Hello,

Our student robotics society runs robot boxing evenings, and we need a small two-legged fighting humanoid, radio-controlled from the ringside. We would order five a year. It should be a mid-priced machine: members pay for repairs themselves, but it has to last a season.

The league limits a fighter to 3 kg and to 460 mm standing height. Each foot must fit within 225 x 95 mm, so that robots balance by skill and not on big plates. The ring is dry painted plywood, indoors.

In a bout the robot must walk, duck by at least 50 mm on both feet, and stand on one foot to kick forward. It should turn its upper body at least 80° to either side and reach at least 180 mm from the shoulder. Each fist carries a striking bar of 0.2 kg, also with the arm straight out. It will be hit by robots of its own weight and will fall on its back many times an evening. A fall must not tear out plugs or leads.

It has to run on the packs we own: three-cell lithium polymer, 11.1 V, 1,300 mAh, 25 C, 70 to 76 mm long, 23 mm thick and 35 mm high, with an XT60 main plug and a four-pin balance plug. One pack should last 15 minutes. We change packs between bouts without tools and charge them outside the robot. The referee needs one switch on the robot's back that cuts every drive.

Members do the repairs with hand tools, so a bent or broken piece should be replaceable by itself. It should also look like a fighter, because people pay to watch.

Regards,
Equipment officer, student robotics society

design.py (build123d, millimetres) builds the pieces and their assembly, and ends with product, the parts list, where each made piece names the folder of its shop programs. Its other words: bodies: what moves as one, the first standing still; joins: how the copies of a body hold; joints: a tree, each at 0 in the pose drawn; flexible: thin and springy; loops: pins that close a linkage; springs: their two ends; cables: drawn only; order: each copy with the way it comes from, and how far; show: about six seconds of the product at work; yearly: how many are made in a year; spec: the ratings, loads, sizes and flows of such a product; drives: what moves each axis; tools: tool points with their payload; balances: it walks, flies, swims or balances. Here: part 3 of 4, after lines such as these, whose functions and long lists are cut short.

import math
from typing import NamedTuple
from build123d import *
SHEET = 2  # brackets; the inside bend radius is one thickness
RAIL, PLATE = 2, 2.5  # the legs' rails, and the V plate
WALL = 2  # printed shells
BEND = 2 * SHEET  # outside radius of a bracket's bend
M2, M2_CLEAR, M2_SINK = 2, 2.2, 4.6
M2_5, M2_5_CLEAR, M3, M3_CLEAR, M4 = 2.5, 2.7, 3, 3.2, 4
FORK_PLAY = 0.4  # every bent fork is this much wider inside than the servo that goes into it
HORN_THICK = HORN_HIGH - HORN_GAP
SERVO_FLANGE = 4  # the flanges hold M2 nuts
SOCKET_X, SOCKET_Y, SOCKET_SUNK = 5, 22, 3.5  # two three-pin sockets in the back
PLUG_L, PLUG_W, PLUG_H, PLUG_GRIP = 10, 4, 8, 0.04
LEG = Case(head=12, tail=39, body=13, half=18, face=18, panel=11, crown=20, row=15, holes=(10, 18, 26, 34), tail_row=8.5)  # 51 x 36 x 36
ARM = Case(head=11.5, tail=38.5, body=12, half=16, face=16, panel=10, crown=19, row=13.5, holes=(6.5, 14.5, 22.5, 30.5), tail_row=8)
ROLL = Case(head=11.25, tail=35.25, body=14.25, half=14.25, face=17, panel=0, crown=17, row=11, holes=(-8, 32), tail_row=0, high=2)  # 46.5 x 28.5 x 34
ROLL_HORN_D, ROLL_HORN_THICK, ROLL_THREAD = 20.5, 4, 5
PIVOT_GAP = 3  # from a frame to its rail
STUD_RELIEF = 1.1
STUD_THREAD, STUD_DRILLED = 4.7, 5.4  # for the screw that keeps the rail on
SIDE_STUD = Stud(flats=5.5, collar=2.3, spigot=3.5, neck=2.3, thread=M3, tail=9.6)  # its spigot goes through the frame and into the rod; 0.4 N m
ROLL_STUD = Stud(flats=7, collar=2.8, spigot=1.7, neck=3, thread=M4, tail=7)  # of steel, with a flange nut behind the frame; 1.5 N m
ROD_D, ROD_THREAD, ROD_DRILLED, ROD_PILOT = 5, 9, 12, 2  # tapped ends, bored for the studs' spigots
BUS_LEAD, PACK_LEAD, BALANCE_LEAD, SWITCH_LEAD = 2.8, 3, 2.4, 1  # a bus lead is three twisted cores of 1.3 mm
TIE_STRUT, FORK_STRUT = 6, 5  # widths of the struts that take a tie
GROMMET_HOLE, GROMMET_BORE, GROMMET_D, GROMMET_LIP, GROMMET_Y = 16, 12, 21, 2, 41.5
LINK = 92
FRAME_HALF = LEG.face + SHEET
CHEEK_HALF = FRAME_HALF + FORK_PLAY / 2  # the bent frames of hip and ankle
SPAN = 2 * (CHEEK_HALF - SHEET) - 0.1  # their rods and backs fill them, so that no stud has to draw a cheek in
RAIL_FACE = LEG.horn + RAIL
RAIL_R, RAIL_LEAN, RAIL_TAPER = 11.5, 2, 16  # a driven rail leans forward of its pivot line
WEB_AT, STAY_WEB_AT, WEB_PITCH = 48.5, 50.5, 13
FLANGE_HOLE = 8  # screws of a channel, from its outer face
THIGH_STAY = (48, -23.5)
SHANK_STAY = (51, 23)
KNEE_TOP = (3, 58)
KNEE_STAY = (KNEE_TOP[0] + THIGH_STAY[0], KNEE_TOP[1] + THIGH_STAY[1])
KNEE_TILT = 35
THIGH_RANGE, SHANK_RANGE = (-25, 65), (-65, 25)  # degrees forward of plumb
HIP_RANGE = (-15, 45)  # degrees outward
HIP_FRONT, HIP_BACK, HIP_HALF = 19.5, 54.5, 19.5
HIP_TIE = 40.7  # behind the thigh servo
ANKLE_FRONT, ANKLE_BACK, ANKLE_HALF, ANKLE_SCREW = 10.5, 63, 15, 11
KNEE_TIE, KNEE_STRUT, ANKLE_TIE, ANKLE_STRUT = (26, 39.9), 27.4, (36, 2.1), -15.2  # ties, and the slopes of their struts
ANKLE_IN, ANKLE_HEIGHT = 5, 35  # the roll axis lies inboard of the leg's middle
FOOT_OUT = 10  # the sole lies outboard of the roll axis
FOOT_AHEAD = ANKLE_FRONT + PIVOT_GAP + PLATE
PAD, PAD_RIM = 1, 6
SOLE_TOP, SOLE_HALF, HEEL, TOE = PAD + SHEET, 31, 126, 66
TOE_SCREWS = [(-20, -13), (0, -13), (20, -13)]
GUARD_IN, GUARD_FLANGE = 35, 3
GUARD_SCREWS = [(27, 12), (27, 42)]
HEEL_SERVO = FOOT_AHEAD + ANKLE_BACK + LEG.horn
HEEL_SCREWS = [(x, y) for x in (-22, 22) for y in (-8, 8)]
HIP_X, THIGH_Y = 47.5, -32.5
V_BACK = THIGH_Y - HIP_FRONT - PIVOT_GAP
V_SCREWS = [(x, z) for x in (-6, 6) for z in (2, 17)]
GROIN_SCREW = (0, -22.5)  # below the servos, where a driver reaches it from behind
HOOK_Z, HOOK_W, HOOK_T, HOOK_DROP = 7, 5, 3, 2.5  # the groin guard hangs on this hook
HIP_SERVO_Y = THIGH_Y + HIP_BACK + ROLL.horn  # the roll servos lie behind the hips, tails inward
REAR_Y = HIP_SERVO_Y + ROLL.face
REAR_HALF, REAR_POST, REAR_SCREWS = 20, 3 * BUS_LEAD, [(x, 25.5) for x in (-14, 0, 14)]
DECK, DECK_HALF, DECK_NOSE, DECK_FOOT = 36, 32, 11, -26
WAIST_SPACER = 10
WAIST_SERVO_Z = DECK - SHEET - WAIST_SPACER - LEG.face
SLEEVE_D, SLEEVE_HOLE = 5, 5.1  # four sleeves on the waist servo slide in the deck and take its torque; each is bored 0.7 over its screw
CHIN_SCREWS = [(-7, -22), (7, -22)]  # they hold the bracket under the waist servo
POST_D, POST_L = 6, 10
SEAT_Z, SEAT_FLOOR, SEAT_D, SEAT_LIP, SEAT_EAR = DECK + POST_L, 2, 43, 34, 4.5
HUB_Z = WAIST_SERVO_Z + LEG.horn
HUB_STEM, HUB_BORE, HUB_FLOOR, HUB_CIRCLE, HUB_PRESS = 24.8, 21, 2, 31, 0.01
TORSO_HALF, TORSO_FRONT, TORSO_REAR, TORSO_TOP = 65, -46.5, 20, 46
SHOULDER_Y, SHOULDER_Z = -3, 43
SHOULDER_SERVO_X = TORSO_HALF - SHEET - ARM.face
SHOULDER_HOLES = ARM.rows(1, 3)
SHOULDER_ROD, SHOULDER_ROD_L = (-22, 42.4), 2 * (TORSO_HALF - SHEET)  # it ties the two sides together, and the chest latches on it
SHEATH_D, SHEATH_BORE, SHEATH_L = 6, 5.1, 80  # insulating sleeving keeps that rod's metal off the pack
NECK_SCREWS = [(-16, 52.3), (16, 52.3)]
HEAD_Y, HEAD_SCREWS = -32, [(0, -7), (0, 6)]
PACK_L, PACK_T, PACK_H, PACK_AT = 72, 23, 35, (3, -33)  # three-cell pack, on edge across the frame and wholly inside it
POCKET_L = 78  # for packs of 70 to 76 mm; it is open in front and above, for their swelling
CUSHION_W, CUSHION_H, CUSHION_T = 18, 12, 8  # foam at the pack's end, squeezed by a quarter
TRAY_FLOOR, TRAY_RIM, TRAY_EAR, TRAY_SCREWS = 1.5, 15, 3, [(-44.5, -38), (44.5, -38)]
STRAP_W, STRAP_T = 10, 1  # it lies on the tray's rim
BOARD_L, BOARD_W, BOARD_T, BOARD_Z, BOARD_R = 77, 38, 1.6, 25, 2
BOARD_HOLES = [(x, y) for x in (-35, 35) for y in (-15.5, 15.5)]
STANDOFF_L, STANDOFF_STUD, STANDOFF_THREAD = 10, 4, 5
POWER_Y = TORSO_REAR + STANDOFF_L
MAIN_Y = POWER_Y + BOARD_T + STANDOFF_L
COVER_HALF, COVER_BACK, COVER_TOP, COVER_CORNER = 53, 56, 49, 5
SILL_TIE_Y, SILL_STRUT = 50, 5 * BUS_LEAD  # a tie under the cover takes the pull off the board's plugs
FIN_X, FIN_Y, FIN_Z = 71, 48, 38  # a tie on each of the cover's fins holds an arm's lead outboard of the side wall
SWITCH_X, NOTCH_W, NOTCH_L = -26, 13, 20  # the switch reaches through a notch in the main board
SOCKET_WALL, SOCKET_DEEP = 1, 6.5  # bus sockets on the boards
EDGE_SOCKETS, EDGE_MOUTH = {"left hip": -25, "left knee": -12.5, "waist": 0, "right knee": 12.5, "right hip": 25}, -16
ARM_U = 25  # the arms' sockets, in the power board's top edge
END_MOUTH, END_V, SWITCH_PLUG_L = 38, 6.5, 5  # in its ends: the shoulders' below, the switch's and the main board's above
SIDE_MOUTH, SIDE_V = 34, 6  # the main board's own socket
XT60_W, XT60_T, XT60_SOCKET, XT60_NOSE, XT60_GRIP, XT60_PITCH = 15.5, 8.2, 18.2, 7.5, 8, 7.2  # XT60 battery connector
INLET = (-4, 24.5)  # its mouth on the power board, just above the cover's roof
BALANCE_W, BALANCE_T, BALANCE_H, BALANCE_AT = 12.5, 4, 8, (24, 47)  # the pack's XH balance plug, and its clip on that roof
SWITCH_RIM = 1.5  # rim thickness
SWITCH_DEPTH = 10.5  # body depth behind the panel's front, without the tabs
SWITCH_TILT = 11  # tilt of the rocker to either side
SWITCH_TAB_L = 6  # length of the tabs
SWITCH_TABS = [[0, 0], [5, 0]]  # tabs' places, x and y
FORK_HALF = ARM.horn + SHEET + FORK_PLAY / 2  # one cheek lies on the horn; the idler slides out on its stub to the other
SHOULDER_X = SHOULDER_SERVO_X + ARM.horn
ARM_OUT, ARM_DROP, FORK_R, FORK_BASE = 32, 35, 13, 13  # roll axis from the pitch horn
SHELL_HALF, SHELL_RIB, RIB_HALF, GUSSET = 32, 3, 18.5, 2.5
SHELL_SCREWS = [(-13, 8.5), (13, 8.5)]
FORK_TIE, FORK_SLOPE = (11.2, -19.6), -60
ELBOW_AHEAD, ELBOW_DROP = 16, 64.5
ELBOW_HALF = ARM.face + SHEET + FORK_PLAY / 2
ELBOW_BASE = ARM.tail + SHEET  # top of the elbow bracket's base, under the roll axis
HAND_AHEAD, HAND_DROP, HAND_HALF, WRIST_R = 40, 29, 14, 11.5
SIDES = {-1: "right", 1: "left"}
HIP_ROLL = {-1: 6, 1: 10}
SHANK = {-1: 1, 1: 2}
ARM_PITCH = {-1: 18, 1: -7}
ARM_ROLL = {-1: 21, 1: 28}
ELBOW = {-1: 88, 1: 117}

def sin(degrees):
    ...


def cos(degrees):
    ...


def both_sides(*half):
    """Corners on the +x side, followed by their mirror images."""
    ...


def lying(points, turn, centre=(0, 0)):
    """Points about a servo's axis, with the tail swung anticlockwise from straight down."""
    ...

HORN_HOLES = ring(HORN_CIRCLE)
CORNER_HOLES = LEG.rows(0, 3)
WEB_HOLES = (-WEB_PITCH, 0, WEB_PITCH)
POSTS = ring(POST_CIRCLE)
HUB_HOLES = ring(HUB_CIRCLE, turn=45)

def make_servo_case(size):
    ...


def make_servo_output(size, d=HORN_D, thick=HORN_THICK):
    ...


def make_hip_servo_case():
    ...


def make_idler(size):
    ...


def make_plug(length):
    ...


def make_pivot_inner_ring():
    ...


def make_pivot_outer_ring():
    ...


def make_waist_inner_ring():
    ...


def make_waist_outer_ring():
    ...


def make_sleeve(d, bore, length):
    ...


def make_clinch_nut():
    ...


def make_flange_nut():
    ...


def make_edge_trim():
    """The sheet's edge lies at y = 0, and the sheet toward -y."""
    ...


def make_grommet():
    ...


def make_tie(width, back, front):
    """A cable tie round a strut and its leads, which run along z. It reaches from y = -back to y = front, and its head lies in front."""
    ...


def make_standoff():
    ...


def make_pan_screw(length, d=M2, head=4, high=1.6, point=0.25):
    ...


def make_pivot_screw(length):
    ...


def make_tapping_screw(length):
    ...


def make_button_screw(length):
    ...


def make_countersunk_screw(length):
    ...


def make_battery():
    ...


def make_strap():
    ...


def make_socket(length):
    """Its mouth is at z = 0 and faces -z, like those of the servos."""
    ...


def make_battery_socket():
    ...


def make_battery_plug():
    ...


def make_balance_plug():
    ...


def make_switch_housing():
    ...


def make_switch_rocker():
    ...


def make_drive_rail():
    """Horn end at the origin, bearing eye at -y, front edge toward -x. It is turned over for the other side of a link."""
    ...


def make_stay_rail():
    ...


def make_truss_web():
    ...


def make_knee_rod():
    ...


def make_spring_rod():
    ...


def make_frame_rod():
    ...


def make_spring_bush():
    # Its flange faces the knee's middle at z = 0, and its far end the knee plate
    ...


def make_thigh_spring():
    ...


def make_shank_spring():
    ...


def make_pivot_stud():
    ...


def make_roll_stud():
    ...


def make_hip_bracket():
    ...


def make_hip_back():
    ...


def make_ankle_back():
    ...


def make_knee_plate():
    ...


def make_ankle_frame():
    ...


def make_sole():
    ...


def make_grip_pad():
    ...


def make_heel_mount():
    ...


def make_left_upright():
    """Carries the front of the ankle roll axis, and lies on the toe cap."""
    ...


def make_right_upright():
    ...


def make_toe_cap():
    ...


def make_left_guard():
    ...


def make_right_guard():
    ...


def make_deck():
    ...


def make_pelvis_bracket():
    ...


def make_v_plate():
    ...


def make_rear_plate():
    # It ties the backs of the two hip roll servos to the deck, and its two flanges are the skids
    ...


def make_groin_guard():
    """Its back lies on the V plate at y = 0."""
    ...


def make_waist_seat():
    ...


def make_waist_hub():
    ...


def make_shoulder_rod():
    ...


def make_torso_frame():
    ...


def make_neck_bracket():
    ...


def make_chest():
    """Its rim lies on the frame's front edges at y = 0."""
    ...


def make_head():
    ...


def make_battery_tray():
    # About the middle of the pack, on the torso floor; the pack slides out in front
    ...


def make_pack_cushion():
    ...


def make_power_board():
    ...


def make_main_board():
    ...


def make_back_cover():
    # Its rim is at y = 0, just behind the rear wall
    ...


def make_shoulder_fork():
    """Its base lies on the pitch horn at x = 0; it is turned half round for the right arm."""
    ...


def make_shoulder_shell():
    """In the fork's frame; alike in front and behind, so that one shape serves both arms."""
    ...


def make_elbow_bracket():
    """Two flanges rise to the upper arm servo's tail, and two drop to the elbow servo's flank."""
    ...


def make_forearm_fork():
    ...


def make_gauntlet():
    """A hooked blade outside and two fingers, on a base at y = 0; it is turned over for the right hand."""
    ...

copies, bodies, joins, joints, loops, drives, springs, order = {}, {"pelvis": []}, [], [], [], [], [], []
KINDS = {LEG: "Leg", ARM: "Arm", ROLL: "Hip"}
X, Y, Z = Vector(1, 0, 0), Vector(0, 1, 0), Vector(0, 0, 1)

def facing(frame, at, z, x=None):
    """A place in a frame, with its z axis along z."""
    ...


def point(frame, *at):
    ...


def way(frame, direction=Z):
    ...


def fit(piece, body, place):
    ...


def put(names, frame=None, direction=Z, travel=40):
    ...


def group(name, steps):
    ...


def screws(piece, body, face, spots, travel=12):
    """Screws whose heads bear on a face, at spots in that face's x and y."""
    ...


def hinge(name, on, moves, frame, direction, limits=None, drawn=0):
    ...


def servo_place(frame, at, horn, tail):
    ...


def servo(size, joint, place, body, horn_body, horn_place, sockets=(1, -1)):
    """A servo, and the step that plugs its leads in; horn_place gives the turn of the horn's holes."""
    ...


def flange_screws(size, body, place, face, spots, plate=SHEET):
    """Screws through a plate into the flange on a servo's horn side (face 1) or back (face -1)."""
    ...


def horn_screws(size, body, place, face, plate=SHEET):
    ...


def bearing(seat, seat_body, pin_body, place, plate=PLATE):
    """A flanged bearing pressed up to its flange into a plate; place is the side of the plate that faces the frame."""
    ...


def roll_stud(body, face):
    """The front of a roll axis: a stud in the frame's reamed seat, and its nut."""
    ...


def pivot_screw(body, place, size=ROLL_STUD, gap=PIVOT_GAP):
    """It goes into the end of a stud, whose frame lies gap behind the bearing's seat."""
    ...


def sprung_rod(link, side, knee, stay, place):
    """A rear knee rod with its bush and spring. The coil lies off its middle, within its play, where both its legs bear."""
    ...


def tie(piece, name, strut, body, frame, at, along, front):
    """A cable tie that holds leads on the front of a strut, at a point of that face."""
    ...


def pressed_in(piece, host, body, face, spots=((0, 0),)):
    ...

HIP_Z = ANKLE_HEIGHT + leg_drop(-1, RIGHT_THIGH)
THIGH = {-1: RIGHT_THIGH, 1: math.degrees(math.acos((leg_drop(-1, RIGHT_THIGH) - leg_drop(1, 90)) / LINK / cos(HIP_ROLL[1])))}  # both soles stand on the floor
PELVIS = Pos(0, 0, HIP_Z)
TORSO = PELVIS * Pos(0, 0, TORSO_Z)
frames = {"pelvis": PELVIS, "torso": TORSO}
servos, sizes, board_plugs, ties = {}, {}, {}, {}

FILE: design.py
def fit_leg(side):
    name, out = SIDES[side], X * side
    hip, thigh, thigh_stay, knee, shank, shank_stay, ankle, foot = (f"{name} {link}" for link in ("hip", "thigh", "thigh stay", "knee", "shank", "shank stay", "ankle", "foot"))
    f = frames
    f[hip] = PELVIS * Pos(side * HIP_X, THIGH_Y, 0) * Rot(0, -side * HIP_ROLL[side], 0)
    f[thigh] = f[hip] * Rot(-THIGH[side], 0, 0)
    f[thigh_stay] = f[hip] * Pos(0, *THIGH_STAY) * Rot(-THIGH[side], 0, 0)
    f[knee] = f[thigh] * Pos(0, 0, -LINK) * Rot(THIGH[side], 0, 0) * Pos(0, -KNEE_TOP[0], -KNEE_TOP[1])
    f[shank] = f[knee] * Rot(-SHANK[side], 0, 0)
    f[shank_stay] = f[knee] * Pos(0, *SHANK_STAY) * Rot(-SHANK[side], 0, 0)
    f[ankle] = f[shank] * Pos(0, 0, -LINK) * Rot(SHANK[side], 0, 0)
    roll_axis = f[ankle] * Pos(-side * ANKLE_IN, 0, 0)
    f[foot] = roll_axis * Rot(0, side * HIP_ROLL[side], 0) * Pos(side * FOOT_OUT, -FOOT_AHEAD, -ANKLE_HEIGHT)

    # Each range is the joint's own. The controller narrows some together: ankle roll to -15 and 25 in a full crouch,
    # and inward hip roll with the thigh over 55 or the other foot in the way
    hinge(f"{name} hip roll", "pelvis", hip, f[hip], Y * -side, HIP_RANGE, HIP_ROLL[side])
    hinge(thigh, hip, thigh, f[thigh], -X, THIGH_RANGE, THIGH[side])
    hinge(thigh_stay, hip, thigh_stay, f[thigh_stay], -X, THIGH_RANGE, THIGH[side])
    hinge(knee, thigh, knee, f[thigh] * Pos(0, 0, -LINK), X, THIGH_RANGE, THIGH[side])
    hinge(shank, knee, shank, f[shank], -X, SHANK_RANGE, SHANK[side])
    hinge(shank_stay, knee, shank_stay, f[shank_stay], -X, SHANK_RANGE, SHANK[side])
    hinge(f"{name} ankle pivot", shank, ankle, f[ankle], X, SHANK_RANGE, SHANK[side])
    hinge(f"{name} ankle roll", ankle, foot, roll_axis, Y * side, (-35, 35), HIP_ROLL[side])
    loops.append({"between": [thigh_stay, knee], "at": point(f[knee], 0, *KNEE_STAY), "axis": way(f[knee], X)})
    loops.append({"between": [shank_stay, ankle], "at": point(f[ankle], 0, *SHANK_STAY), "axis": way(f[ankle], X)})

    half = {hip: CHEEK_HALF, knee: FRAME_HALF, ankle: CHEEK_HALF}

    def side_stud(body, at, k):
        return screws("Pivot stud", body, facing(f[body], (k * half[body], *at), X * k), [(0, 0)])

    def frame_rod(body, at):
        return [put(fit("Frame rod", body, facing(f[body], (0, *at), X)), f[body], -Z if body == hip else Z, 20), *[side_stud(body, at, k) for k in SIDES]]

    def back_screws(body, y, z):
        return [screws("Screw M2x5", body, facing(f[body], (k * CHEEK_HALF, y - FLANGE_HOLE, 0), X * k), [(0, -z), (0, z)]) for k in SIDES]

    # Hip: the roll servo on its channel, and the thigh servo in the bracket
    horn = servo_place(f[hip], (0, HIP_BACK + ROLL.horn, 0), -Y, -out)
    unit, plugs = servo(ROLL, f"{name} hip roll", servo_place(PELVIS, (side * HIP_X, HIP_SERVO_Y, 0), -Y, -out), "pelvis", hip, horn)
    hip_drive = group(f"{name} hip drive", [put(unit), plugs, put(fit("Hip back", hip, f[hip] * Pos(0, HIP_BACK, 0) * Rot(0, 0, 180)), horn),
                                            screws("Screw M2x5", hip, horn * Pos(0, 0, ROLL.horn + SHEET), HORN_HOLES)])
    bracket = fit("Hip bracket", hip, f[hip])
    place = servo_place(f[hip], (0, 0, 0), out, Y)
    horns = {thigh: servo_place(f[thigh], (0, 0, 0), out, Y)}
    unit, plugs = servo(LEG, thigh, place, hip, thigh, horns[thigh], [-side])
    leg = [put(bracket), *roll_stud(hip, facing(f[hip], (0, -HIP_FRONT, 0), -Y)),
           put(unit, f[hip], Y, 70), plugs, *[flange_screws(LEG, hip, place, k, CORNER_HOLES, CHEEK_HALF - LEG.face) for k in SIDES], put(fit("Leg idler", thigh, horns[thigh]), place, -Z, 10),
           put(hip_drive, f[hip], Y, 20), *back_screws(hip, HIP_BACK, LEG.row), *frame_rod(hip, THIGH_STAY)]
    tied = [tie("Strut tie", hip, bracket, hip, f[hip], (-side * CHEEK_HALF, HIP_TIE, LEG.slot + TIE_STRUT / 2), Y, -out)]

    # Knee: one servo and two springs between two plates
    place = servo_place(f[knee], (0, 0, 0), out, Y * sin(KNEE_TILT) + Z * cos(KNEE_TILT))
    horns[shank] = servo_place(f[shank], (0, 0, 0), out, Y)
    unit, plugs = servo(LEG, shank, place, knee, shank, horns[shank])
    steps = [put(unit), plugs]
    for k in (side, -side):
        plate = fit("Knee plate", knee, facing(f[knee], (k * (LEG.face + SHEET / 2) - SHEET / 2, 0, 0), X))
        steps += [put(plate, f[knee], X * k, 10), flange_screws(LEG, knee, place, k * side, CORNER_HOLES)]
        for at, link, stay, axis in ((KNEE_TOP, None, None, X), (KNEE_STAY, "thigh", thigh_stay, X), (SHANK_STAY, "shank", shank_stay, -X)):
            rod = facing(f[knee], (0, *at), axis)
            if k == side:  # each rod is screwed to the first plate at once
                steps.append(sprung_rod(link, side, knee, stay, rod) if link else put(fit("Knee rod", knee, rod), f[knee], -out))
            steps.append(side_stud(knee, at, k))
    knee_group = group(knee, [*steps, put(fit("Leg idler", shank, horns[shank]), place, -Z, 10)])
    tied.append(tie("Strut tie", knee, plate, knee, f[knee], (-side * FRAME_HALF, *KNEE_TIE), Y * cos(KNEE_STRUT) + Z * sin(KNEE_STRUT), -out))

    # Ankle: the heel servo in its mount, then the frame on its horn
    place = servo_place(f[foot], (-side * FOOT_OUT, HEEL_SERVO, ANKLE_HEIGHT), -Y, out)
    horn = servo_place(roll_axis, (0, ANKLE_BACK + LEG.horn, 0), -Y, out) * Rot(0, 0, 45)
    unit, plugs = servo(LEG, f"{name} ankle roll", place, foot, ankle, horn, [side])
    frame = fit("Ankle frame", ankle, f[ankle])
    front = facing(roll_axis, (0, -ANKLE_FRONT - PIVOT_GAP, 0), -Y)
    ankle_frame = group(f"{name} ankle frame", [put(frame), *roll_stud(ankle, front * Pos(0, 0, -PIVOT_GAP))])
    low_row = [(-side * LEG.row, -hole) for hole in LEG.holes]
    ankle_group = group(ankle, [
        put(fit("Heel mount", foot, f[foot] * Pos(0, HEEL_SERVO, SOLE_TOP))), put(unit, f[foot], Z, 20), plugs, flange_screws(LEG, foot, place, -1, low_row),
        put(fit("Ankle back", ankle, f[ankle] * Pos(0, ANKLE_BACK, 0) * Rot(0, 90 - 90 * side, 0) * Rot(0, 0, 180)), horn), horn_screws(LEG, ankle, horn, 1),
        put(ankle_frame, f[ankle], -Y, 20), *back_screws(ankle, ANKLE_BACK, ANKLE_SCREW), *frame_rod(ankle, (0, 0)), *frame_rod(ankle, SHANK_STAY)])
    tied.append(tie("Strut tie", ankle, frame, ankle, f[ankle], (-side * CHEEK_HALF, *ANKLE_TIE), Y * cos(ANKLE_STRUT) + Z * sin(ANKLE_STRUT), -out))

    # Links: the outer rails first, then the webs, then the inner rails
    flipped = f[shank_stay] * Pos(0, 0, -LINK) * Rot(180, 0, 0)
    lean = Rot(-RAIL_LEAN, 0, 0)
    webs = {thigh: f[thigh] * lean * Pos(0, 0, -WEB_AT), thigh_stay: f[thigh_stay] * Pos(0, 0, -STAY_WEB_AT) * Rot(0, 0, 180),
            shank: f[shank] * lean * Pos(0, 0, -WEB_AT), shank_stay: flipped * Pos(0, 0, -STAY_WEB_AT) * Rot(0, 0, 180)}
    pins = {thigh: [(knee, -LINK)], thigh_stay: [(hip, 0), (knee, -LINK)], shank: [(ankle, -LINK)], shank_stay: [(knee, 0), (ankle, -LINK)]}

    def eye(link, z, k):
        return facing(f[link], (k * LEG.horn, 0, z), X * k)

    def rail(link, k):
        piece = fit("Drive rail" if link in horns else "Stay rail", link, facing(flipped if link == shank_stay else f[link], (k * (LEG.horn + RAIL / 2), 0, 0), X))
        pressed = group(f"{link} {'outer' if k == side else 'inner'} rail", [put(piece), *[bearing(piece, link, body, eye(link, z, k), RAIL) for body, z in pins[link]]])
        return [put(pressed, f[link], X * k, 10), *([horn_screws(LEG, link, horns[link], k * side, RAIL)] if link in horns else [])]

    def eye_screw(body, link, z, k):
        return pivot_screw(body, eye(link, z, k), SIDE_STUD, LEG.horn - half[body])

    def web_screws(link, k):
        return screws("Screw M2x5", link, webs[link] * side_face(link, k), [(0, z) for z in WEB_HOLES])

    def side_face(link, k):
        k = k if link in horns else -k
        return facing(Location(), (k * RAIL_FACE, 0, 0), X * k)

    for link, stay, upper, lower, below in ((thigh, thigh_stay, hip, knee, knee_group), (shank, shank_stay, knee, ankle, ankle_group)):
        leg += [*rail(link, side), *rail(stay, side), eye_screw(upper, stay, 0, side)]
        leg += [put(below, f[hip], -out, 60), *[eye_screw(lower, one, -LINK, side) for one in (link, stay)]]
    for link in webs:
        step = put(fit("Truss web", link, webs[link] * Pos(0, -FLANGE_HOLE, 0)), f[link], -out, 50)
        if link == shank_stay:  # its flange passes under the spring's leg, which is held back meanwhile
            step = {"put": step["put"], "path": [way(f[link], -Z * 8), way(f[link], -out * 50)]}
        leg += [step, web_screws(link, side)]
        leg += [*rail(link, -side), web_screws(link, -side), *[eye_screw(body, link, z, -side) for body, z in pins[link]]]

    # Foot
    under = facing(f[foot], (0, 0, PAD), -Z, -X)
    upright = fit(f"{name.title()} upright", foot, f[foot])
    pressed = group(f"{name} upright", [put(upright), bearing(upright, foot, ankle, front)])
    sole = fit("Sole", foot, f[foot] * Pos(0, 0, PAD))
    steps = [put(sole), put(fit("Toe cap", foot, f[foot]), f[foot]), put(pressed, f[foot]), screws("Screw M2x20 countersunk", foot, under, TOE_SCREWS, 25)]
    for k, guard in SIDES.items():
        steps += [put(fit(f"{guard.title()} guard", foot, f[foot]), f[foot]),
                  screws("Screw M2x5", foot, f[foot] * Pos(0, 0, SOLE_TOP + GUARD_FLANGE), [(k * x, y) for x, y in GUARD_SCREWS])]
    leg += [{"put": [group(foot, steps)], "path": [[0, -8, 0], [0, 0, -50]]}, screws("Screw M2x4 countersunk", foot, under * Pos(0, HEEL_SERVO), HEEL_SCREWS),
            pivot_screw(ankle, front), put(fit("Grip pad", foot, f[foot]), f[foot], -Z, 10)]
    joins.append([bodies[foot][-1], sole, "glue"])
    return group(f"{name} leg", leg + tied)

def fit_arm(side):
    name, out = SIDES[side], X * side
    shoulder, arm, forearm = f"{name} shoulder", f"{name} upper arm", f"{name} forearm"
    f = frames
    f[shoulder] = TORSO * Pos(side * SHOULDER_X, SHOULDER_Y, SHOULDER_Z) * Rot(-ARM_PITCH[side], 0, 0)
    roll_axis = f[shoulder] * Pos(side * ARM_OUT, -FORK_PLAY / 2, -ARM_DROP)
    f[arm] = roll_axis * Rot(0, -side * ARM_ROLL[side], 0)
    f[forearm] = f[arm] * Pos(-side * FORK_PLAY / 2, -ELBOW_AHEAD, -ELBOW_DROP) * Rot(90 - ELBOW[side], 0, 0)
    # The controller also keeps the forearms off the legs and the chest, which these ranges alone don't
    hinge(f"{name} shoulder pitch", "torso", shoulder, f[shoulder], -X, (-150, 150), ARM_PITCH[side])
    hinge(f"{name} shoulder roll", shoulder, arm, roll_axis, Y * -side, (0, 120), ARM_ROLL[side])
    hinge(f"{name} elbow", arm, forearm, f[forearm], -X, (0, 145), ELBOW[side])

    def cheek_screws(body, horn):
        return [horn_screws(ARM, body, horn, 1), horn_screws(ARM, body, horn, -1, SHEET + FORK_PLAY)]

    def elbow_screws(place, spots):
        return [flange_screws(ARM, arm, place, k, spots, ELBOW_HALF - ARM.face) for k in SIDES]

    wrist = f[forearm] * Pos(0, -HAND_AHEAD, -HAND_DROP)
    hand = group(f"{name} hand", [
        put(fit("Forearm fork", forearm, f[forearm])), put(fit("Gauntlet", forearm, wrist * Rot(0, 90 - 90 * side, 0)), wrist, -Y, 10),
        screws("Screw M2x4", forearm, facing(wrist, (0, SHEET, 0), Y), HORN_HOLES)])

    upper, upper_horn = servo_place(f[arm], (0, 0, 0), -Y, -Z), servo_place(roll_axis, (0, 0, 0), -Y, -Z)
    unit, plugs = servo(ARM, f"{name} shoulder roll", upper, arm, shoulder, upper_horn)
    steps = [put(unit), plugs, put(fit("Arm idler", shoulder, upper_horn * Pos(0, 0, -FORK_PLAY)), upper, -Z, 10),
             put(fit("Elbow bracket", arm, f[arm] * Pos(0, 0, -ELBOW_BASE)), f[arm], -Z, 15), *elbow_screws(upper, ARM.tail_holes)]
    lower, horn = servo_place(f[arm], (0, -ELBOW_AHEAD, -ELBOW_DROP), out, Y), servo_place(f[forearm], (side * FORK_PLAY / 2, 0, 0), out, Y)
    unit, plugs = servo(ARM, f"{name} elbow", lower, arm, forearm, horn, [side])
    top_row = [(side * ARM.row, -ARM.holes[k]) for k in (1, 3)]
    steps += [put(unit, f[arm], -Z, 15), plugs, *elbow_screws(lower, top_row), put(fit("Arm idler", forearm, horn * Pos(0, 0, -FORK_PLAY)), lower, -Z, 10),
              put(hand, f[forearm], -Y, 30), *cheek_screws(forearm, horn)]
    hanging = group(f"{name} arm", steps)

    pitch, horn = servo_place(TORSO, (side * SHOULDER_SERVO_X, SHOULDER_Y, SHOULDER_Z), out, -Z), servo_place(f[shoulder], (-side * ARM.horn, 0, 0), out, -Z)
    unit, plugs = servo(ARM, f"{name} shoulder pitch", pitch, "torso", shoulder, horn, [-side])
    turned = f[shoulder] * Rot(0, 0, 90 - 90 * side)
    fork = fit("Shoulder fork", shoulder, turned)
    return [put(unit, TORSO, Z, 50), plugs, flange_screws(ARM, "torso", pitch, 1, SHOULDER_HOLES), put(fork, turned, X, 10), horn_screws(ARM, shoulder, horn, 1),
            put(fit("Shoulder shell", shoulder, turned), turned, Z, 40), screws("Screw M2x5", shoulder, facing(turned, (SHEET + SHELL_RIB, 0, 0), X), SHELL_SCREWS),
            put(hanging, f[arm], -Z, 30), *cheek_screws(shoulder, upper_horn),
            tie("Fork tie", shoulder, fork, shoulder, f[shoulder], (side * FORK_TIE[0], FORK_HALF, FORK_TIE[1]), out * cos(FORK_SLOPE) + Z * sin(FORK_SLOPE), Y)]


def fit_pelvis():
    legs = {side: fit_leg(side) for side in SIDES}
    nose, top, rear = facing(PELVIS, (0, V_BACK, 0), -Y), PELVIS * Pos(0, 0, DECK), facing(PELVIS, (0, REAR_Y, 0), Y, -X)
    deck, plate = fit("Deck", "pelvis", PELVIS), fit("V plate", "pelvis", nose)
    tips = {side: nose * Pos(side * HIP_X, 0, 0) for side in SIDES}
    v_plate = group("V plate", [put(plate), *[bearing(plate, "pelvis", f"{SIDES[side]} hip", tip) for side, tip in tips.items()]])
    place = servo_place(PELVIS, (0, 0, WAIST_SERVO_Z), Z, -Y)
    unit, plugs = servo(LEG, "waist", place, "pelvis", "torso", place, [1])
    hinge("waist", "pelvis", "torso", PELVIS, Z, (-90, 90))
    seat, hub = fit("Waist seat", "pelvis", PELVIS * Pos(0, 0, SEAT_Z) * Rot(0, 0, 45)), fit("Waist hub", "torso", PELVIS * Pos(0, 0, HUB_Z))
    race = PELVIS * Pos(0, 0, SEAT_Z + SEAT_FLOOR)
    rings = [fit("Waist bearing outer ring", "pelvis", race), fit("Waist bearing inner ring", "torso", race)]
    joins.extend([[rings[0], seat, "press"], [rings[1], hub, "press"]])
    turret = group("waist bearing", [put(seat), put(rings, PELVIS, Z, 10), put(hub, PELVIS, Z, 30)])
    drive = group("waist drive", [put(unit), plugs, put(fit("Pelvis bracket", "pelvis", PELVIS), PELVIS, -Z, 10), flange_screws(LEG, "pelvis", place, -1, LEG.tail_holes)])
    steps = [put(deck), pressed_in("Clinch nut", deck, "pelvis", facing(PELVIS, (0, V_BACK + SHEET, 0), Y, -X), V_SCREWS),
             pressed_in("Clinch nut", deck, "pelvis", facing(PELVIS, (0, REAR_Y - SHEET, 0), -Y), REAR_SCREWS), put(fit("Grommet", "pelvis", top * Pos(0, GROMMET_Y)), top, Z, 10),
             put(v_plate, nose, Z, 10), screws("Screw M3x6", "pelvis", nose * Pos(0, 0, PLATE), V_SCREWS),
             put([fit("Waist post", "pelvis", top * Pos(x, y)) for x, y in POSTS], top, Z, 10), screws("Screw M3x6", "pelvis", facing(top, (0, 0, -SHEET), -Z), POSTS)]

    # The sleeves drop through the deck onto the servo, and are tightened in the holes that they slide in.
    # The horn's screws then centre the seat and lift the servo to the hub, and seat and chin are tightened where they lie.
    steps += [put(drive, PELVIS, -Z, 60), put([fit("Servo spacer", "pelvis", place * Pos(x, y, LEG.face)) for x, y in CORNER_HOLES], PELVIS, Z, 20),
              screws("Screw M2x16", "pelvis", top, CORNER_HOLES, 20), put(turret, PELVIS, Z, 25),
              put([fit("Screw M2x6", "torso", place * Pos(x, y, LEG.horn + HUB_FLOOR)) for x, y in HORN_HOLES], PELVIS, Z, 40),
              screws("Screw M3x6", "pelvis", race, POSTS), screws("Screw M2x4", "pelvis", nose, CHIN_SCREWS)]
    for side, name in SIDES.items():
        steps += [put(legs[side], PELVIS, Y, 130), pivot_screw(f"{name} hip", tips[side])]
    plate = fit("Rear plate", "pelvis", rear)
    return [*steps, put(plate, rear, Z, 10), screws("Screw M3x6", "pelvis", rear * Pos(0, 0, SHEET), REAR_SCREWS),
            screws("Screw M2.5x6", "pelvis", rear * Pos(0, 0, SHEET), both_sides(*lying(ROLL.rows(0, 1), -90, (HIP_X, 0)))),
            {"put": [fit("Groin guard", "pelvis", PELVIS * Pos(0, V_BACK - PLATE, 0))], "path": [[0, 0, HOOK_DROP], [0, -15, 0]]},
            screws("Tapping screw 2.2x6.5", "pelvis", facing(PELVIS, (0, V_BACK + SHEET, 0), Y, -X), [GROIN_SCREW]),
            tie("Pelvis tie", "pelvis", plate, "pelvis", PELVIS, (0, REAR_Y, 0), Z, -Y)]


def socket(to, board, mouth, kind="Bus"):
    """A socket soldered to a board, and the step that plugs its lead in."""
    board_plugs[to] = mouth * Pos(0, 0, SOCKET_DEEP - SOCKET_WALL)
    soldered, plug = fit(f"{kind} socket", "torso", mouth), fit(f"{kind} plug", "torso", board_plugs[to])
    joins.extend([[soldered, board, "solder"], [plug, soldered, "press"]])
    return soldered, put(plug, mouth, -Z, 8)


def fit_boards(wall):
    """Every socket of the power board lies on its back, at an edge, and is plugged with the board in place."""
    power, main = (wall * Pos(0, BOARD_Z, y - TORSO_REAR) for y in (POWER_Y, MAIN_Y))
    frames.update({"Power board": power, "Main board": main, "inlet": facing(power, (*INLET, BOARD_T + XT60_T / 2), Y)})
    boards = [fit("Power board", "torso", power), fit("Main board", "torso", main)]
    middle = BOARD_T + PLUG_W / 2 + SOCKET_WALL
    edges = [socket(to, boards[0], facing(power, (u, EDGE_MOUTH, middle), Y, Z)) for to, u in EDGE_SOCKETS.items()]
    for side, name in SIDES.items():
        edges += [socket(f"{name} arm", boards[0], facing(power, (-side * ARM_U, -EDGE_MOUTH, middle), -Y, Z)),
                  socket(f"{name} shoulder", boards[0], facing(power, (-side * END_MOUTH, -END_V, middle), X * side, Z))]
    edges += [socket("link out", boards[0], facing(power, (-END_MOUTH, END_V, middle), X, Z)), socket("switch", boards[0], facing(power, (END_MOUTH, END_V, middle), -X, Z), "Switch")]
    inlet = fit("Battery socket", "torso", frames["inlet"])
    joins.append([inlet, boards[0], "solder"])
    link, link_plug = socket("link in", boards[1], facing(main, (-SIDE_MOUTH, -SIDE_V, middle), X, Z))
    power_group = group("power board", [put(boards[0]), put([inlet, *[one for one, _ in edges]], power, Z, 5)])
    main_group = group("main board", [put(boards[1]), put(link, main, Z, 5)])
    standoffs = [screws("Standoff", "torso", board * Pos(0, 0, -STANDOFF_L), BOARD_HOLES) for board in (power, main)]
    return inlet, [standoffs[0], put(power_group, wall, Z, 30), *[step for _, step in edges], standoffs[1], put(main_group, wall, Z, 10), link_plug]


def fit_torso():
    floor, shelf = TORSO * Pos(0, 0, SHEET), TORSO * Pos(0, 0, TORSO_TOP + SHEET)
    wall = facing(TORSO, (0, TORSO_REAR, 0), Y, -X)
    frame, tray = fit("Torso frame", "torso", TORSO), fit("Battery tray", "torso", floor * Pos(*PACK_AT))
    cushion = fit("Pack cushion", "torso", facing(floor, (-POCKET_L / 2, PACK_AT[1], TRAY_FLOOR + 0.5 + CUSHION_H / 2), X))
    joins.append([cushion, tray, "glue"])
    tray_group = group("tray", [put(tray), put(cushion, TORSO, X, 10)])
    neck = group("head", [put(fit("Neck bracket", "torso", TORSO)), put(fit("Head", "torso", shelf * Pos(0, HEAD_Y)), shelf, Z, 10),
                          screws("Tapping screw 2.2x6.5", "torso", facing(shelf, (0, HEAD_Y, -SHEET), -Z, -X), HEAD_SCREWS)])
    rod = fit("Shoulder rod", "torso", facing(TORSO, (0, *SHOULDER_ROD), X))
    sheath = fit("Rod sheath", "torso", facing(TORSO, (-SHEATH_L / 2, *SHOULDER_ROD), X))
    joins.append([sheath, rod, "glue"])
    rod_group = group("shoulder rod", [put(rod), put(sheath, TORSO, X, SHOULDER_ROD_L)])
    trims = [fit("Edge trim", "torso", TORSO * Pos(k * (TORSO_HALF - SHEET / 2), TORSO_REAR - BEND, BEND + 0.5)) for k in SIDES]
    joins.extend([trim, frame, "glue"] for trim in trims)
    steps = [put(frame, TORSO, Z, 10), screws("Screw M3x5", "torso", floor, HUB_HOLES),
             put(tray_group, floor, Z, 60), screws("Screw M2x5", "torso", floor * Pos(0, 0, TRAY_EAR), TRAY_SCREWS), put(trims, TORSO, Y, 10), put(rod_group, TORSO, Z, 15),
             *[screws("Screw M3x6", "torso", facing(TORSO, (k * TORSO_HALF, *SHOULDER_ROD), X * k), [(0, 0)]) for k in SIDES], *fit_arm(-1), *fit_arm(1)]
    inlet, boards = fit_boards(wall)
    steps += [*boards, put(neck, TORSO, Z, 20), screws("Screw M2x4", "torso", wall, NECK_SCREWS)]

    # The back cover carries the switch, and the ties of the leads that leave the board
    panel = frames["switch"] = wall * Pos(-SWITCH_X, BOARD_Z, COVER_BACK - TORSO_REAR)
    cover = fit("Back cover", "torso", TORSO * Pos(0, TORSO_REAR))
    switch = [fit("Switch housing", "torso", panel), fit("Switch rocker", "rocker", panel)]
    joins.append([switch[0], cover, "snap"])
    hinge("power switch", "torso", "rocker", panel * Pos(0, 0, SWITCH_RIM / 2), Y, (0, 2 * SWITCH_TILT))
    joints[-1]["holds_by"] = switch
    steps += [put(group("back cover", [put(cover), put(switch, panel, Z, 20)]), wall, Z, 40),
              screws("Screw M2x8", "torso", frames["Main board"] * Pos(0, 0, BOARD_T + WALL), BOARD_HOLES, 22),
              tie("Sill tie", "sill", cover, "torso", TORSO, (0, SILL_TIE_Y, 0), Y, -Z),
              *[tie("Strut tie", f"{name} fin", cover, "torso", TORSO, (side * FIN_X, FIN_Y, FIN_Z), -Z, Y) for side, name in SIDES.items()]]

    # The pack is changed by hand between bouts, and charged outside: its two plugs are pulled, the chest unlatched, and the strap opened
    pack = floor * Pos(*PACK_AT, TRAY_FLOOR)
    plug, balance = fit("Battery plug", "torso", frames["inlet"]), fit("Balance plug", "torso", TORSO * Pos(*BALANCE_AT, COVER_TOP))
    chest = fit("Chest", "torso", TORSO * Pos(0, TORSO_FRONT))
    joins.extend([[plug, inlet, "press"], [balance, cover, "snap"], [chest, rod, "snap"]])
    return [*steps, put(fit("Battery", "torso", pack), TORSO, -Y, 40), {"put": [fit("Battery strap", "torso", floor * Pos(*PACK_AT, TRAY_RIM + STRAP_W / 2))], "in_place": "wound"},
            put(chest, TORSO, -Y, 40), put(balance, TORSO, Z, 15), put(plug, TORSO, Z, 15)]


order += [*fit_pelvis(), *fit_torso()]


# Supply rails
#   11.1 V pack, 32 A: two wires of 1.3 mm2, XT60 (30 A), 20 A blade fuse, surge diode and main transistor on the power board.
#   The rocker switch is the stop: it works that transistor's gate through two thin wires, and so cuts every drive; the XT60,
#   which stands out of the back cover, is pulled by hand. The main board sounds at 10.5 V, and a monitor in series with the
#   rocker cuts off at 9.4 V and stays off under 10.9 V. The pack is charged and balanced outside the robot.
#   11.1 V bus, 22 A with every servo stalled: nine branches from the power board, each three cores of 0.34 mm2 for supply,
#   ground and data on 3 A plugs. Each feeds two servos at most, through its own resettable fuse, which holds 2.5 A and trips at 5 A.
#   5 V and 3.3 V, 0.1 A: two regulators on the main board, for controller, motion memory, inertial sensor and radio.
# Each servo has its driver and its position sensor inside, and passes the bus on through its second socket.
#   each hip, 3 A at stall, with the hip roll's driver limited to 1.6 A: power board - hip roll - thigh
#   each knee, 2.8 A at stall: power board - shank - ankle roll
#   each shoulder, 1.5 A at stall: power board - shoulder pitch
#   each arm, 3 A at stall: power board - shoulder roll - elbow
#   waist, 1.4 A at stall: power board - waist
#   main board, 0.15 A: power board - resettable fuse of 0.5 A - link lead. There are no brakes and no fans.
cables = []


def via(body, at, heading, frame=None):
    frame = frame or frames[body]
    return [body, point(frame, *at), way(frame, Vector(heading).normalized())]


def at_servo(body, joint, socket, heading):
    """The end of a lead, on one of a servo's two plugs; heading is in the frame of the body."""
    return [body, point(servos[joint], socket * SOCKET_X, -SOCKET_Y, SOCKET_SUNK - sizes[joint].face - PLUG_H), way(frames[body], Vector(heading).normalized())]


def at_board(to, leaving=1, across=0):
    return via("torso", (0, across, -PLUG_H), (0, 0, -leaving), board_plugs[to])


def at_tie(name, along, across=0, off=BUS_LEAD / 2, slant=0):
    body, place = ties[name]
    return via(body, (across, off, 0), (slant, 0, along), place)


def lead(*through, d=BUS_LEAD, finish="black rubber"):
    cables.append({"d": d, "finish": finish, "through": list(through)})


def wire_leg(s):
    """The leads of hip and knee leave the tie under the cover in a loop of 115 mm or more, which lets the waist turn, and drop through the grommet."""
    name = SIDES[s]
    hip, knee, shank, ankle, foot = (f"{name} {link}" for link in ("hip", "knee", "shank", "ankle", "foot"))
    lead(at_board(f"{name} hip"), via("torso", (s * 16, 37, -4), (-s, 0.2, -0.1)), at_tie("sill", 1, s * 2 * BUS_LEAD), via("pelvis", (s * 17, 68, 51), (s * 0.9, 0.6, -0.2)),
         via("pelvis", (s * 44, 61, 46), (s * 0.2, -1, -0.1)), via("pelvis", (s * 23, 45, 50), (-s * 0.9, 0.1, 0.5)),
         via("pelvis", (s * 1.8, GROMMET_Y + 2.5, DECK - 1), (0, 0, -1)), at_tie("pelvis", -1, -s * BUS_LEAD / 2), via("pelvis", (s * 8, 60, -25), (s * 0.8, 1, -0.4)),
         via("pelvis", (s * 23, 76, -14), (s * 0.4, -0.1, 1)), at_servo("pelvis", f"{name} hip roll", s, (0, -1, 0)))
    lead(at_servo("pelvis", f"{name} hip roll", -s, (0, 1, 0)), via("pelvis", (s * 27, 76, 12), (s * 0.2, 0.2, 1)), via("pelvis", (s * 30, 63, 26), (-s * 0.1, -1, 0)),
         via("pelvis", (s * 16, 30, 22), (-s * 0.2, -1, -0.5)), at_tie(hip, -1, slant=s * 0.5), via(hip, (-s * 30, 26, 1), (s * 0.2, -0.5, -1)),
         at_servo(hip, f"{name} thigh", -s, (s, -0.3, 0)))
    lead(at_board(f"{name} knee"), via("torso", (s * 7, 39, -2), (-s, 0.9, -0.3)), at_tie("sill", 1, s * BUS_LEAD), via("pelvis", (s * 19, 71, 53), (s, 0.3, -0.2)),
         via("pelvis", (s * 46, 60, 49), (s * 0.2, -1, -0.1)), via("pelvis", (s * 22, 42, 47), (-s, 0.1, 0.1)),
         via("pelvis", (s * 2.9, GROMMET_Y - 0.9, DECK - 1), (0, 0, -1)), at_tie("pelvis", -1, -s * BUS_LEAD, 1.5 * BUS_LEAD),
         via("pelvis", (s * 9, 55, -90), (s * 0.1, 0.8, -1)), via(knee, (-s * 50, 70, 8), (0, -1, 0)), via(knee, (-s * 43, 51, 34), (s * 0.8, -0.3, 0.6)),
         at_tie(knee, -1, -s * BUS_LEAD / 2), via(knee, (-s * 28, 10, 30), (-s * 0.1, -0.3, -1)), at_servo(knee, shank, s, (s, 0, -0.4)))
    lead(at_servo(knee, shank, -s, (-s, 0, 0)), via(knee, (-s * 32, 14, 22), (-s * 0.2, -0.2, 0.9)), via(knee, (-s * 27, 15, 33), (s * 0.9, 0.5, 0.5)),
         at_tie(knee, 1, s * BUS_LEAD / 2), via(knee, (-s * 37, 51, 30), (-s * 0.5, 0.1, -0.8)), via(shank, (-s * 42, 22, -48), (0, -0.6, -1)),
         via(ankle, (-s * 32, 14, 18), (s * 0.5, 0.2, -0.9)), at_tie(ankle, 1), via(ankle, (-s * 30, 63, 2), (-s * 0.3, 1, 0.3)),
         via(foot, (-s * 35, 112, 46), (s * 0.7, 0.3, 0.1)), via(foot, (s * 3, 134, 41), (s, -0.1, -0.1)), at_servo(foot, f"{name} ankle roll", s, (0, -1, 0)))


def wire_arm(s):
    """The arm's lead hangs in a loop of 160 mm between the ties on fin and fork, of which the shoulder's whole swing needs 150.
    Ties and loop lie outboard of the side wall. From the fork's tie it turns over under the shell, and drops past the roll axis."""
    name = SIDES[s]
    shoulder, arm = f"{name} shoulder", f"{name} upper arm"
    lead(at_board(f"{name} shoulder"), via("torso", (s * 49, 31, 24), (s * 0.3, -0.6, 1)), via("torso", (s * 37, 23, 36), (-s, 0.1, 0.1)),
         via("torso", (s * 20, 11, 24), (-s * 0.1, -1, -0.2)), at_servo("torso", f"{name} shoulder pitch", -s, (s, -0.4, 0)))
    lead(at_board(f"{name} arm"), via("torso", (s * 42, 38, 66), (s, 0.3, 0.1)), via("torso", (s * 68, 50, 56), (s * 0.5, 0.1, -1)), at_tie(f"{name} fin", 1),
         via("torso", (s * 76, 78, -6), (s * 0.1, 0.1, -1)), via("torso", (s * 79, 42, -27), (0, -1, 0.1)), via(shoulder, (s * 14, 30, -29), (0, -1, 0.9)),
         at_tie(shoulder, -1), via(shoulder, (s * 21, 27, 6), (s, 0, 0)), via(shoulder, (s * 34, 28, -14), (-s * 0.3, 0.3, -1)),
         via(arm, (s, 36, -10), (0, -0.2, -1)), at_servo(arm, f"{name} shoulder roll", s, (0, -1, 0)))
    lead(at_servo(arm, f"{name} shoulder roll", -s, (0, 1, 0)), via(arm, (-s * 15, 32, -32), (-s * 0.7, 0, -0.7)), via(arm, (-s * 29, 16, -52), (0, -0.6, -1)),
         at_servo(arm, f"{name} elbow", s, (s, -0.3, 0)))


pack_end, pack_top = PACK_AT[0] + PACK_L / 2, SHEET + TRAY_FLOOR + PACK_H  # the pack's leads rise beside the head and pass over the shoulder, through no hole
for side, finish in zip(SIDES, ("red rubber", "black rubber")):
    wire_leg(side)
    wire_arm(side)
    x, across = side * XT60_PITCH / 2 - INLET[0], pack_end - 9 + side * 2
    lead(via("torso", (across, PACK_AT[1], pack_top), Z), via("torso", (across - 2, -14, 58), (-0.2, 1, 0.2)), via("torso", (x + 4, 23, 71), (-0.5, 1, 0.1)),
         via("torso", (-side * XT60_PITCH / 2, 0, XT60_GRIP), -Z, frames["inlet"]), d=PACK_LEAD, finish=finish)
lead(via("torso", (pack_end - 3, PACK_AT[1], pack_top), Z), via("torso", (pack_end - 5, -14, 58), (-0.2, 1, 0.2)), via("torso", (25, 34, 70), (-0.1, 1, 0)),
     via("torso", (*BALANCE_AT, COVER_TOP + BALANCE_H), -Z), d=BALANCE_LEAD, finish="red rubber")
lead(at_board("waist"), via("torso", (0, 43, -2), Y), at_tie("sill", 1), via("pelvis", (17, 74, 53), (1, 0.3, -0.1)), via("pelvis", (50, 60, 49), (0.2, -1, -0.1)),
     via("pelvis", (22, 38, 47), (-1, 0, 0.1)), via("pelvis", (0, GROMMET_Y - 3, DECK - 1), (0, 0, -1)), at_tie("pelvis", -1, 0, 1.5 * BUS_LEAD),
     via("pelvis", (0, 40, -30), (0, -1, 0)), via("pelvis", (3, -9, -29), (0.1, -1, 0)), at_servo("pelvis", "waist", 1, (0, 0, 1)))
lead(at_board("link out"), via("torso", (49, 40, 25), (0, 0.9, -1)), via("torso", (0, 0, SIDE_MOUTH - END_MOUTH - PLUG_H), Z, board_plugs["link in"]), at_board("link in", -1))
for (tab, _), k in zip(SWITCH_TABS, SIDES):  # long enough to lift the cover and pull the plug
    board = frames["Power board"]
    lead(via("torso", (tab, 0, -SWITCH_DEPTH - SWITCH_TAB_L), (0.8, -1, 0), frames["switch"]), via("torso", (39, k - 8.5, 9), (1, -0.2, 0.1), board),
         via("torso", (47 - k, -6, 17), (0.1, 0.8, 1), board), via("torso", (47 - k, END_V - k * 1.25, 11), (0, 0.2, -1), board), at_board("switch", -1, -k * 1.25),
         d=SWITCH_LEAD, finish="red rubber")


def posture(seconds, waist, legs, arms):
    move = {"waist": waist}
    for (side, name), (roll, thigh, shank), (pitch, lift, elbow) in zip(SIDES.items(), legs, arms):
        move |= {f"{name} hip roll": roll - HIP_ROLL[side], f"{name} thigh": thigh - THIGH[side], f"{name} shank": shank - SHANK[side], f"{name} ankle roll": roll - HIP_ROLL[side],
                 f"{name} shoulder pitch": pitch - ARM_PITCH[side], f"{name} shoulder roll": lift - ARM_ROLL[side], f"{name} elbow": elbow - ELBOW[side]}
    return {"move": {joint: round(value, 1) for joint, value in move.items()}, "seconds": seconds}


def planted(side, sink, sway=0, lift=0):
    """Hip roll, thigh and shank that leave a foot where it stands, or lift it straight up, while the pelvis sinks and sways to the left."""
    drawn = LINK * cos(THIGH[side]) + KNEE_TOP[1] + LINK * cos(SHANK[side])
    out, down = drawn * sin(HIP_ROLL[side]) - ANKLE_IN * cos(HIP_ROLL[side]) - side * sway, HIP_Z - ANKLE_HEIGHT - sink - lift
    ahead, drop = LINK * (sin(THIGH[side]) + sin(SHANK[side])), math.sqrt(out ** 2 + down ** 2 - ANKLE_IN ** 2)
    slope, bend = math.atan2(ahead, drop - KNEE_TOP[1]), math.acos(math.hypot(ahead, drop - KNEE_TOP[1]) / (2 * LINK))
    return [math.degrees(angle) for angle in (math.atan2(out, down) + math.atan2(ANKLE_IN, drop), slope + bend, slope - bend)]


def standing(sink, sway=0):
    return [planted(side, sink, sway) for side in SIDES]


# No foot slides: the robot sways and strikes to the left until its weight is over the left sole, and only then lifts the right foot.
# On one foot the hip roll holds 1.15 N m; with the springs' help the thigh holds 0.55 and the shank 0.4, and the kicking thigh 0.8.
# The controller lifts a foot only with the other thigh under 45 and its shank under 38 degrees; deeper crouches are on both feet.
CROUCH, DUCK, STRIDE, SWAY, LIFT, KICK, TURN = 30, 58, 20, 80, 20, (16, 46, 24), 60
GUARD, STRIKE = (45, 22, 105), ((88, 10, 10), (70, 60, 10))
leaning, raised = standing(STRIDE, SWAY), (planted(-1, STRIDE, SWAY, LIFT), planted(1, STRIDE, SWAY))
show = [
    {"move": {"power switch": 2 * SWITCH_TILT}, "seconds": 0.2},
    posture(0.6, 0, standing(CROUCH), (GUARD, GUARD)),  # guard up
    posture(0.5, 45, standing(CROUCH), ((88, 15, 8), GUARD)),  # right jab
    posture(0.7, -50, standing(CROUCH), (GUARD, (70, 85, 50))),  # left hook
    posture(0.6, 0, standing(DUCK), ((70, 20, 110), (70, 20, 110))),  # duck
    posture(0.5, TURN / 2, standing(STRIDE, SWAY / 2), ((70, 15, 70), (60, 45, 70))),
    posture(0.6, TURN, leaning, STRIKE),  # sway, and strike with both fists
    posture(0.3, TURN, raised, STRIKE),
    posture(0.4, TURN, (KICK, raised[1]), STRIKE),  # front kick
    posture(0.4, TURN, raised, STRIKE),
    posture(0.3, TURN, leaning, STRIKE),
    posture(0.5, TURN / 2, standing(STRIDE, SWAY / 2), ((70, 15, 70), (60, 45, 70))),
    posture(0.4, 0, standing(CROUCH), (GUARD, GUARD)),
    {"move": {drive["joint"]: 0 for drive in drives}, "seconds": 0.5},
]

if __name__ == "__main__":
    def placed(piece, shape):
        return [place * shape for place in copies[piece]]

    assembly = Compound(children=[
        *placed("Drive rail", make_drive_rail()),  # Drive rail
        *placed("Stay rail", make_stay_rail()),  # Stay rail
        *placed("Truss web", make_truss_web()),  # Truss web
        *placed("Knee rod", make_knee_rod()),  # Knee rod
        *placed("Spring rod", make_spring_rod()),  # Spring rod
        *placed("Frame rod", make_frame_rod()),  # Frame rod
        *placed("Spring bush", make_spring_bush()),  # Spring bush
        *placed("Thigh spring", make_thigh_spring()),  # Thigh spring
        *placed("Shank spring", make_shank_spring()),  # Shank spring
        *placed("Pivot stud", make_pivot_stud()),  # Pivot stud
        *placed("Roll stud", make_roll_stud()),  # Roll stud
        *placed("Hip bracket", make_hip_bracket()),  # Hip bracket
        *placed("Hip back", make_hip_back()),  # Hip back
        *placed("Knee plate", make_knee_plate()),  # Knee plate
        *placed("Ankle frame", make_ankle_frame()),  # Ankle frame
        *placed("Ankle back", make_ankle_back()),  # Ankle back
        *placed("Heel mount", make_heel_mount()),  # Heel mount
        *placed("Sole", make_sole()),  # Sole
        *placed("Grip pad", make_grip_pad()),  # Grip pad
        *placed("Left upright", make_left_upright()),  # Left upright
        *placed("Right upright", make_right_upright()),  # Right upright
        *placed("Toe cap", make_toe_cap()),  # Toe cap
        *placed("Left guard", make_left_guard()),  # Left guard
        *placed("Right guard", make_right_guard()),  # Right guard
        *placed("Deck", make_deck()),  # Deck
        *placed("Pelvis bracket", make_pelvis_bracket()),  # Pelvis bracket
        *placed("V plate", make_v_plate()),  # V plate
        *placed("Rear plate", make_rear_plate()),  # Rear plate
        *placed("Groin guard", make_groin_guard()),  # Groin guard
        *placed("Waist seat", make_waist_seat()),  # Waist seat
        *placed("Waist hub", make_waist_hub()),  # Waist hub
        *placed("Torso frame", make_torso_frame()),  # Torso frame
        *placed("Shoulder rod", make_shoulder_rod()),  # Shoulder rod
        *placed("Neck bracket", make_neck_bracket()),  # Neck bracket
        *placed("Chest", make_chest()),  # Chest
        *placed("Head", make_head()),  # Head
        *placed("Battery tray", make_battery_tray()),  # Battery tray
        *placed("Pack cushion", make_pack_cushion()),  # Pack cushion
        *placed("Power board", make_power_board()),  # Power board
        *placed("Main board", make_main_board()),  # Main board
        *placed("Back cover", make_back_cover()),  # Back cover
        *placed("Shoulder fork", make_shoulder_fork()),  # Shoulder fork
        *placed("Shoulder shell", make_shoulder_shell()),  # Shoulder shell
        *placed("Elbow bracket", make_elbow_bracket()),  # Elbow bracket
        *placed("Forearm fork", make_forearm_fork()),  # Forearm fork
        *placed("Gauntlet", make_gauntlet()),  # Gauntlet
        *placed("Leg servo case", make_servo_case(LEG)),  # Leg servo case
        *placed("Leg servo output", make_servo_output(LEG)),  # Leg servo output
        *placed("Leg idler", make_idler(LEG)),  # Leg idler
        *placed("Hip servo case", make_hip_servo_case()),  # Hip servo case
        *placed("Hip servo output", make_servo_output(ROLL, ROLL_HORN_D, ROLL_HORN_THICK)),  # Hip servo output
        *placed("Arm servo case", make_servo_case(ARM)),  # Arm servo case
        *placed("Arm servo output", make_servo_output(ARM)),  # Arm servo output
        *placed("Arm idler", make_idler(ARM)),  # Arm idler
        *placed("Bus plug", make_plug(PLUG_L)),  # Bus plug
        *placed("Bus socket", make_socket(PLUG_L)),  # Bus socket
        *placed("Switch plug", make_plug(SWITCH_PLUG_L)),  # Switch plug
        *placed("Switch socket", make_socket(SWITCH_PLUG_L)),  # Switch socket
        *placed("Battery socket", make_battery_socket()),  # Battery socket
        *placed("Battery plug", make_battery_plug()),  # Battery plug
        *placed("Balance plug", make_balance_plug()),  # Balance plug
        *placed("Strut tie", make_tie(TIE_STRUT, SHEET, BUS_LEAD)),  # Strut tie
        *placed("Fork tie", make_tie(FORK_STRUT, SHEET, BUS_LEAD)),  # Fork tie
        *placed("Pelvis tie", make_tie(REAR_POST, SHEET, 2 * BUS_LEAD)),  # Pelvis tie
        *placed("Sill tie", make_tie(SILL_STRUT, WALL, BUS_LEAD)),  # Sill tie
        *placed("Grommet", make_grommet()),  # Grommet
        *placed("Edge trim", make_edge_trim()),  # Edge trim
        *placed("Rod sheath", make_sleeve(SHEATH_D, SHEATH_BORE, SHEATH_L)),  # Rod sheath
        *placed("Pivot bearing inner ring", make_pivot_inner_ring()),  # Pivot bearing inner ring
        *placed("Pivot bearing outer ring", make_pivot_outer_ring()),  # Pivot bearing outer ring
        *placed("Waist bearing inner ring", make_waist_inner_ring()),  # Waist bearing inner ring
        *placed("Waist bearing outer ring", make_waist_outer_ring()),  # Waist bearing outer ring
        *placed("Servo spacer", make_sleeve(SLEEVE_D, M2_5_CLEAR, WAIST_SPACER + SHEET)),  # Servo spacer
        *placed("Waist post", make_sleeve(POST_D, M3, POST_L)),  # Waist post
        *placed("Standoff", make_standoff()),  # Standoff
        *placed("Clinch nut", make_clinch_nut()),  # Clinch nut
        *placed("Flange nut", make_flange_nut()),  # Flange nut
        *placed("Screw M2x4", make_pan_screw(4)),  # Screw M2x4
        *placed("Screw M2x5", make_pan_screw(5)),  # Screw M2x5
        *placed("Screw M2x6", make_pan_screw(6)),  # Screw M2x6
        *placed("Screw M2x8", make_pan_screw(8)),  # Screw M2x8
        *placed("Screw M2x16", make_pan_screw(16)),  # Screw M2x16
        *placed("Screw M2x4 countersunk", make_countersunk_screw(4)),  # Screw M2x4 countersunk
        *placed("Screw M2x20 countersunk", make_countersunk_screw(20)),  # Screw M2x20 countersunk
        *placed("Screw M3x5", make_button_screw(5)),  # Screw M3x5
        *placed("Screw M3x6", make_button_screw(6)),  # Screw M3x6
        *placed("Screw M2.5x4", make_pivot_screw(4)),  # Screw M2.5x4
        *placed("Screw M2.5x6", make_pivot_screw(6)),  # Screw M2.5x6
        *placed("Tapping screw 2.2x6.5", make_tapping_screw(6.5)),  # Tapping screw 2.2x6.5
        *placed("Battery", make_battery()),  # Battery
        *placed("Battery strap", make_strap()),  # Battery strap
        *placed("Switch housing", make_switch_housing()),  # Switch housing

        *placed("Switch rocker", make_switch_rocker()),  # Switch rocker
    ])

BRIGHT, BLACK, COPPER, WHITE = "anodised aluminium", "#38383a anodised aluminium", "#d8a088 anodised aluminium", "#f4f4f2 paint"
BENT, CUT, HARD, STEEL = "aluminium 5052-H32", "aluminium 6061-T6", "aluminium 7075-T6", "steel C45"


def made(folder, material, finish):
    return {"folder": folder, "material": material, "finish": finish}


def thread(d, start, end, male=False):
    return {"male": male, "d": d, "pitch": {M2: 0.4, M2_5: 0.45, M3: 0.5, M4: 0.7}[d], "from": list(start), "to": list(end)}


def servo_pieces(size, name, grams, horn, horn_grams, finish):
    """Case, output and idler; horn and idler are of one material."""
    flanges = [thread(M2, (x, y, k * size.face), (x, y, k * (size.face - SERVO_FLANGE))) for x, y in size.rows(0, 1, 2, 3) + size.tail_holes for k in SIDES]
    disc = lambda k: [thread(M2, (x, y, k * size.horn), (x, y, k * (size.horn - HORN_THICK))) for x, y in HORN_HOLES]
    kind = KINDS[size]
    return {f"{kind} servo case": {"bought": name, "material": "PA6-GF30", "finish": "#303032 plastic", "grams": grams - horn_grams, "threads": flanges},
            f"{kind} servo output": {"bought": name, "material": horn, "finish": finish, "grams": horn_grams, "threads": disc(1)},
            f"{kind} idler": {"bought": f"idler disc for the {kind.lower()} servo, 4 x M2 on 16", "material": horn, "finish": finish, "grams": round(0.75 * horn_grams, 1), "threads": disc(-1)}}


def rod_piece(folder, length):
    return {**made(folder, CUT, COPPER), "threads": [thread(M3, (0, 0, k * (length / 2 - ROD_PILOT)), (0, 0, k * (length / 2 - ROD_THREAD))) for k in SIDES]}


def stud_threads(size):
    return [thread(size.thread, (0, 0, -size.spigot - STUD_RELIEF), (0, 0, -size.tail), True), thread(M2_5, (0, 0, size.top), (0, 0, size.top - STUD_THREAD))]


HIP_SERVO = "serial bus servo 46.5 x 28.5 x 34, 12 V 2.3 A, 4.1 N m, 353:1 metal gears, magnetic encoder, current limit"
PIVOT_BEARING = "flanged ball bearing MF84ZZ, 4 x 8 x 3"
SWITCH = "rectangular rocker switch 15 x 10.5, cut-out 13.5 x 8.5, 1-pole, 3 A"

product = {
    "name": "Fighting humanoid with parallelogram legs",
    "yearly": 5,
    "balances": True,
    "pieces": {
        "Drive rail": made("drive_rail", CUT, BLACK),
        "Stay rail": made("stay_rail", CUT, BLACK),
        "Truss web": made("truss_web", BENT, BLACK),
        "Knee rod": rod_piece("cross_rod", 2 * LEG.face),
        "Spring rod": rod_piece("spring_rod", 2 * LEG.face),
        "Frame rod": rod_piece("frame_rod", SPAN),
        "Spring bush": made("spring_bush", "PA12", "white plastic"),
        "Thigh spring": made("thigh_spring", "spring steel", "blackened steel"),
        "Shank spring": made("shank_spring", "spring steel", "blackened steel"),
        "Pivot stud": {**made("pivot_stud", HARD, "aluminium"), "threads": stud_threads(SIDE_STUD)},
        "Roll stud": {**made("roll_stud", STEEL, "blackened steel"), "threads": stud_threads(ROLL_STUD)},
        "Hip bracket": made("hip_bracket", BENT, BRIGHT),
        "Hip back": made("hip_back", BENT, BRIGHT),
        "Knee plate": made("knee_plate", CUT, "#66666a anodised aluminium"),
        "Ankle frame": made("ankle_frame", BENT, BRIGHT),
        "Ankle back": made("ankle_back", BENT, BRIGHT),
        "Heel mount": made("heel_mount", BENT, BRIGHT),
        "Sole": made("sole", CUT, BRIGHT),
        "Grip pad": made("grip_pad", "rubber", "black rubber"),
        "Left upright": made("left_upright", BENT, BRIGHT),
        "Right upright": made("right_upright", BENT, BRIGHT),
        "Toe cap": made("toe_cap", "PA12", "#3c3c3e paint"),
        "Left guard": made("left_guard", "PA12", WHITE),
        "Right guard": made("right_guard", "PA12", WHITE),
        "Deck": made("deck", BENT, BLACK),
        "Pelvis bracket": made("pelvis_bracket", BENT, BRIGHT),
        "V plate": made("v_plate", CUT, BLACK),
        "Rear plate": made("rear_plate", BENT, BLACK),
        "Groin guard": made("groin_guard", "PA12", WHITE),
        "Waist seat": made("waist_seat", CUT, "aluminium"),
        "Waist hub": made("waist_hub", CUT, "aluminium"),
        "Torso frame": made("torso_frame", BENT, BRIGHT),
        "Shoulder rod": made("shoulder_rod", CUT, BLACK),
        "Neck bracket": made("neck_bracket", BENT, BLACK),
        "Chest": made("chest", "PA12", WHITE),
        "Head": made("head", "PA12", WHITE),
        "Battery tray": made("battery_tray", "PA12", "white plastic"),
        "Pack cushion": made("pack_cushion", "foam", "black foam"),
        "Power board": made("power_board", "FR4", "green"),
        "Main board": made("main_board", "FR4", "green"),
        "Back cover": made("back_cover", "PA12", WHITE),
        "Shoulder fork": made("shoulder_fork", BENT, BRIGHT),
        "Shoulder shell": made("shoulder_shell", "PA12", WHITE),
        "Elbow bracket": made("elbow_bracket", BENT, BRIGHT),
        "Forearm fork": made("forearm_fork", BENT, BRIGHT),
        "Gauntlet": made("gauntlet", BENT, BRIGHT),
        **servo_pieces(LEG, "serial bus servo 51 x 36 x 36, 12 V 1.4 A, 2.5 N m, 193:1 metal gears, magnetic encoder", 72, "aluminium", 5.5, "aluminium"),
        **servo_pieces(ARM, "serial bus servo 50 x 32 x 40, 12 V 1.5 A, 1.5 N m, 254:1 gears, potentiometer", 55, "acetal (POM)", 2.8, "#303032 plastic"),
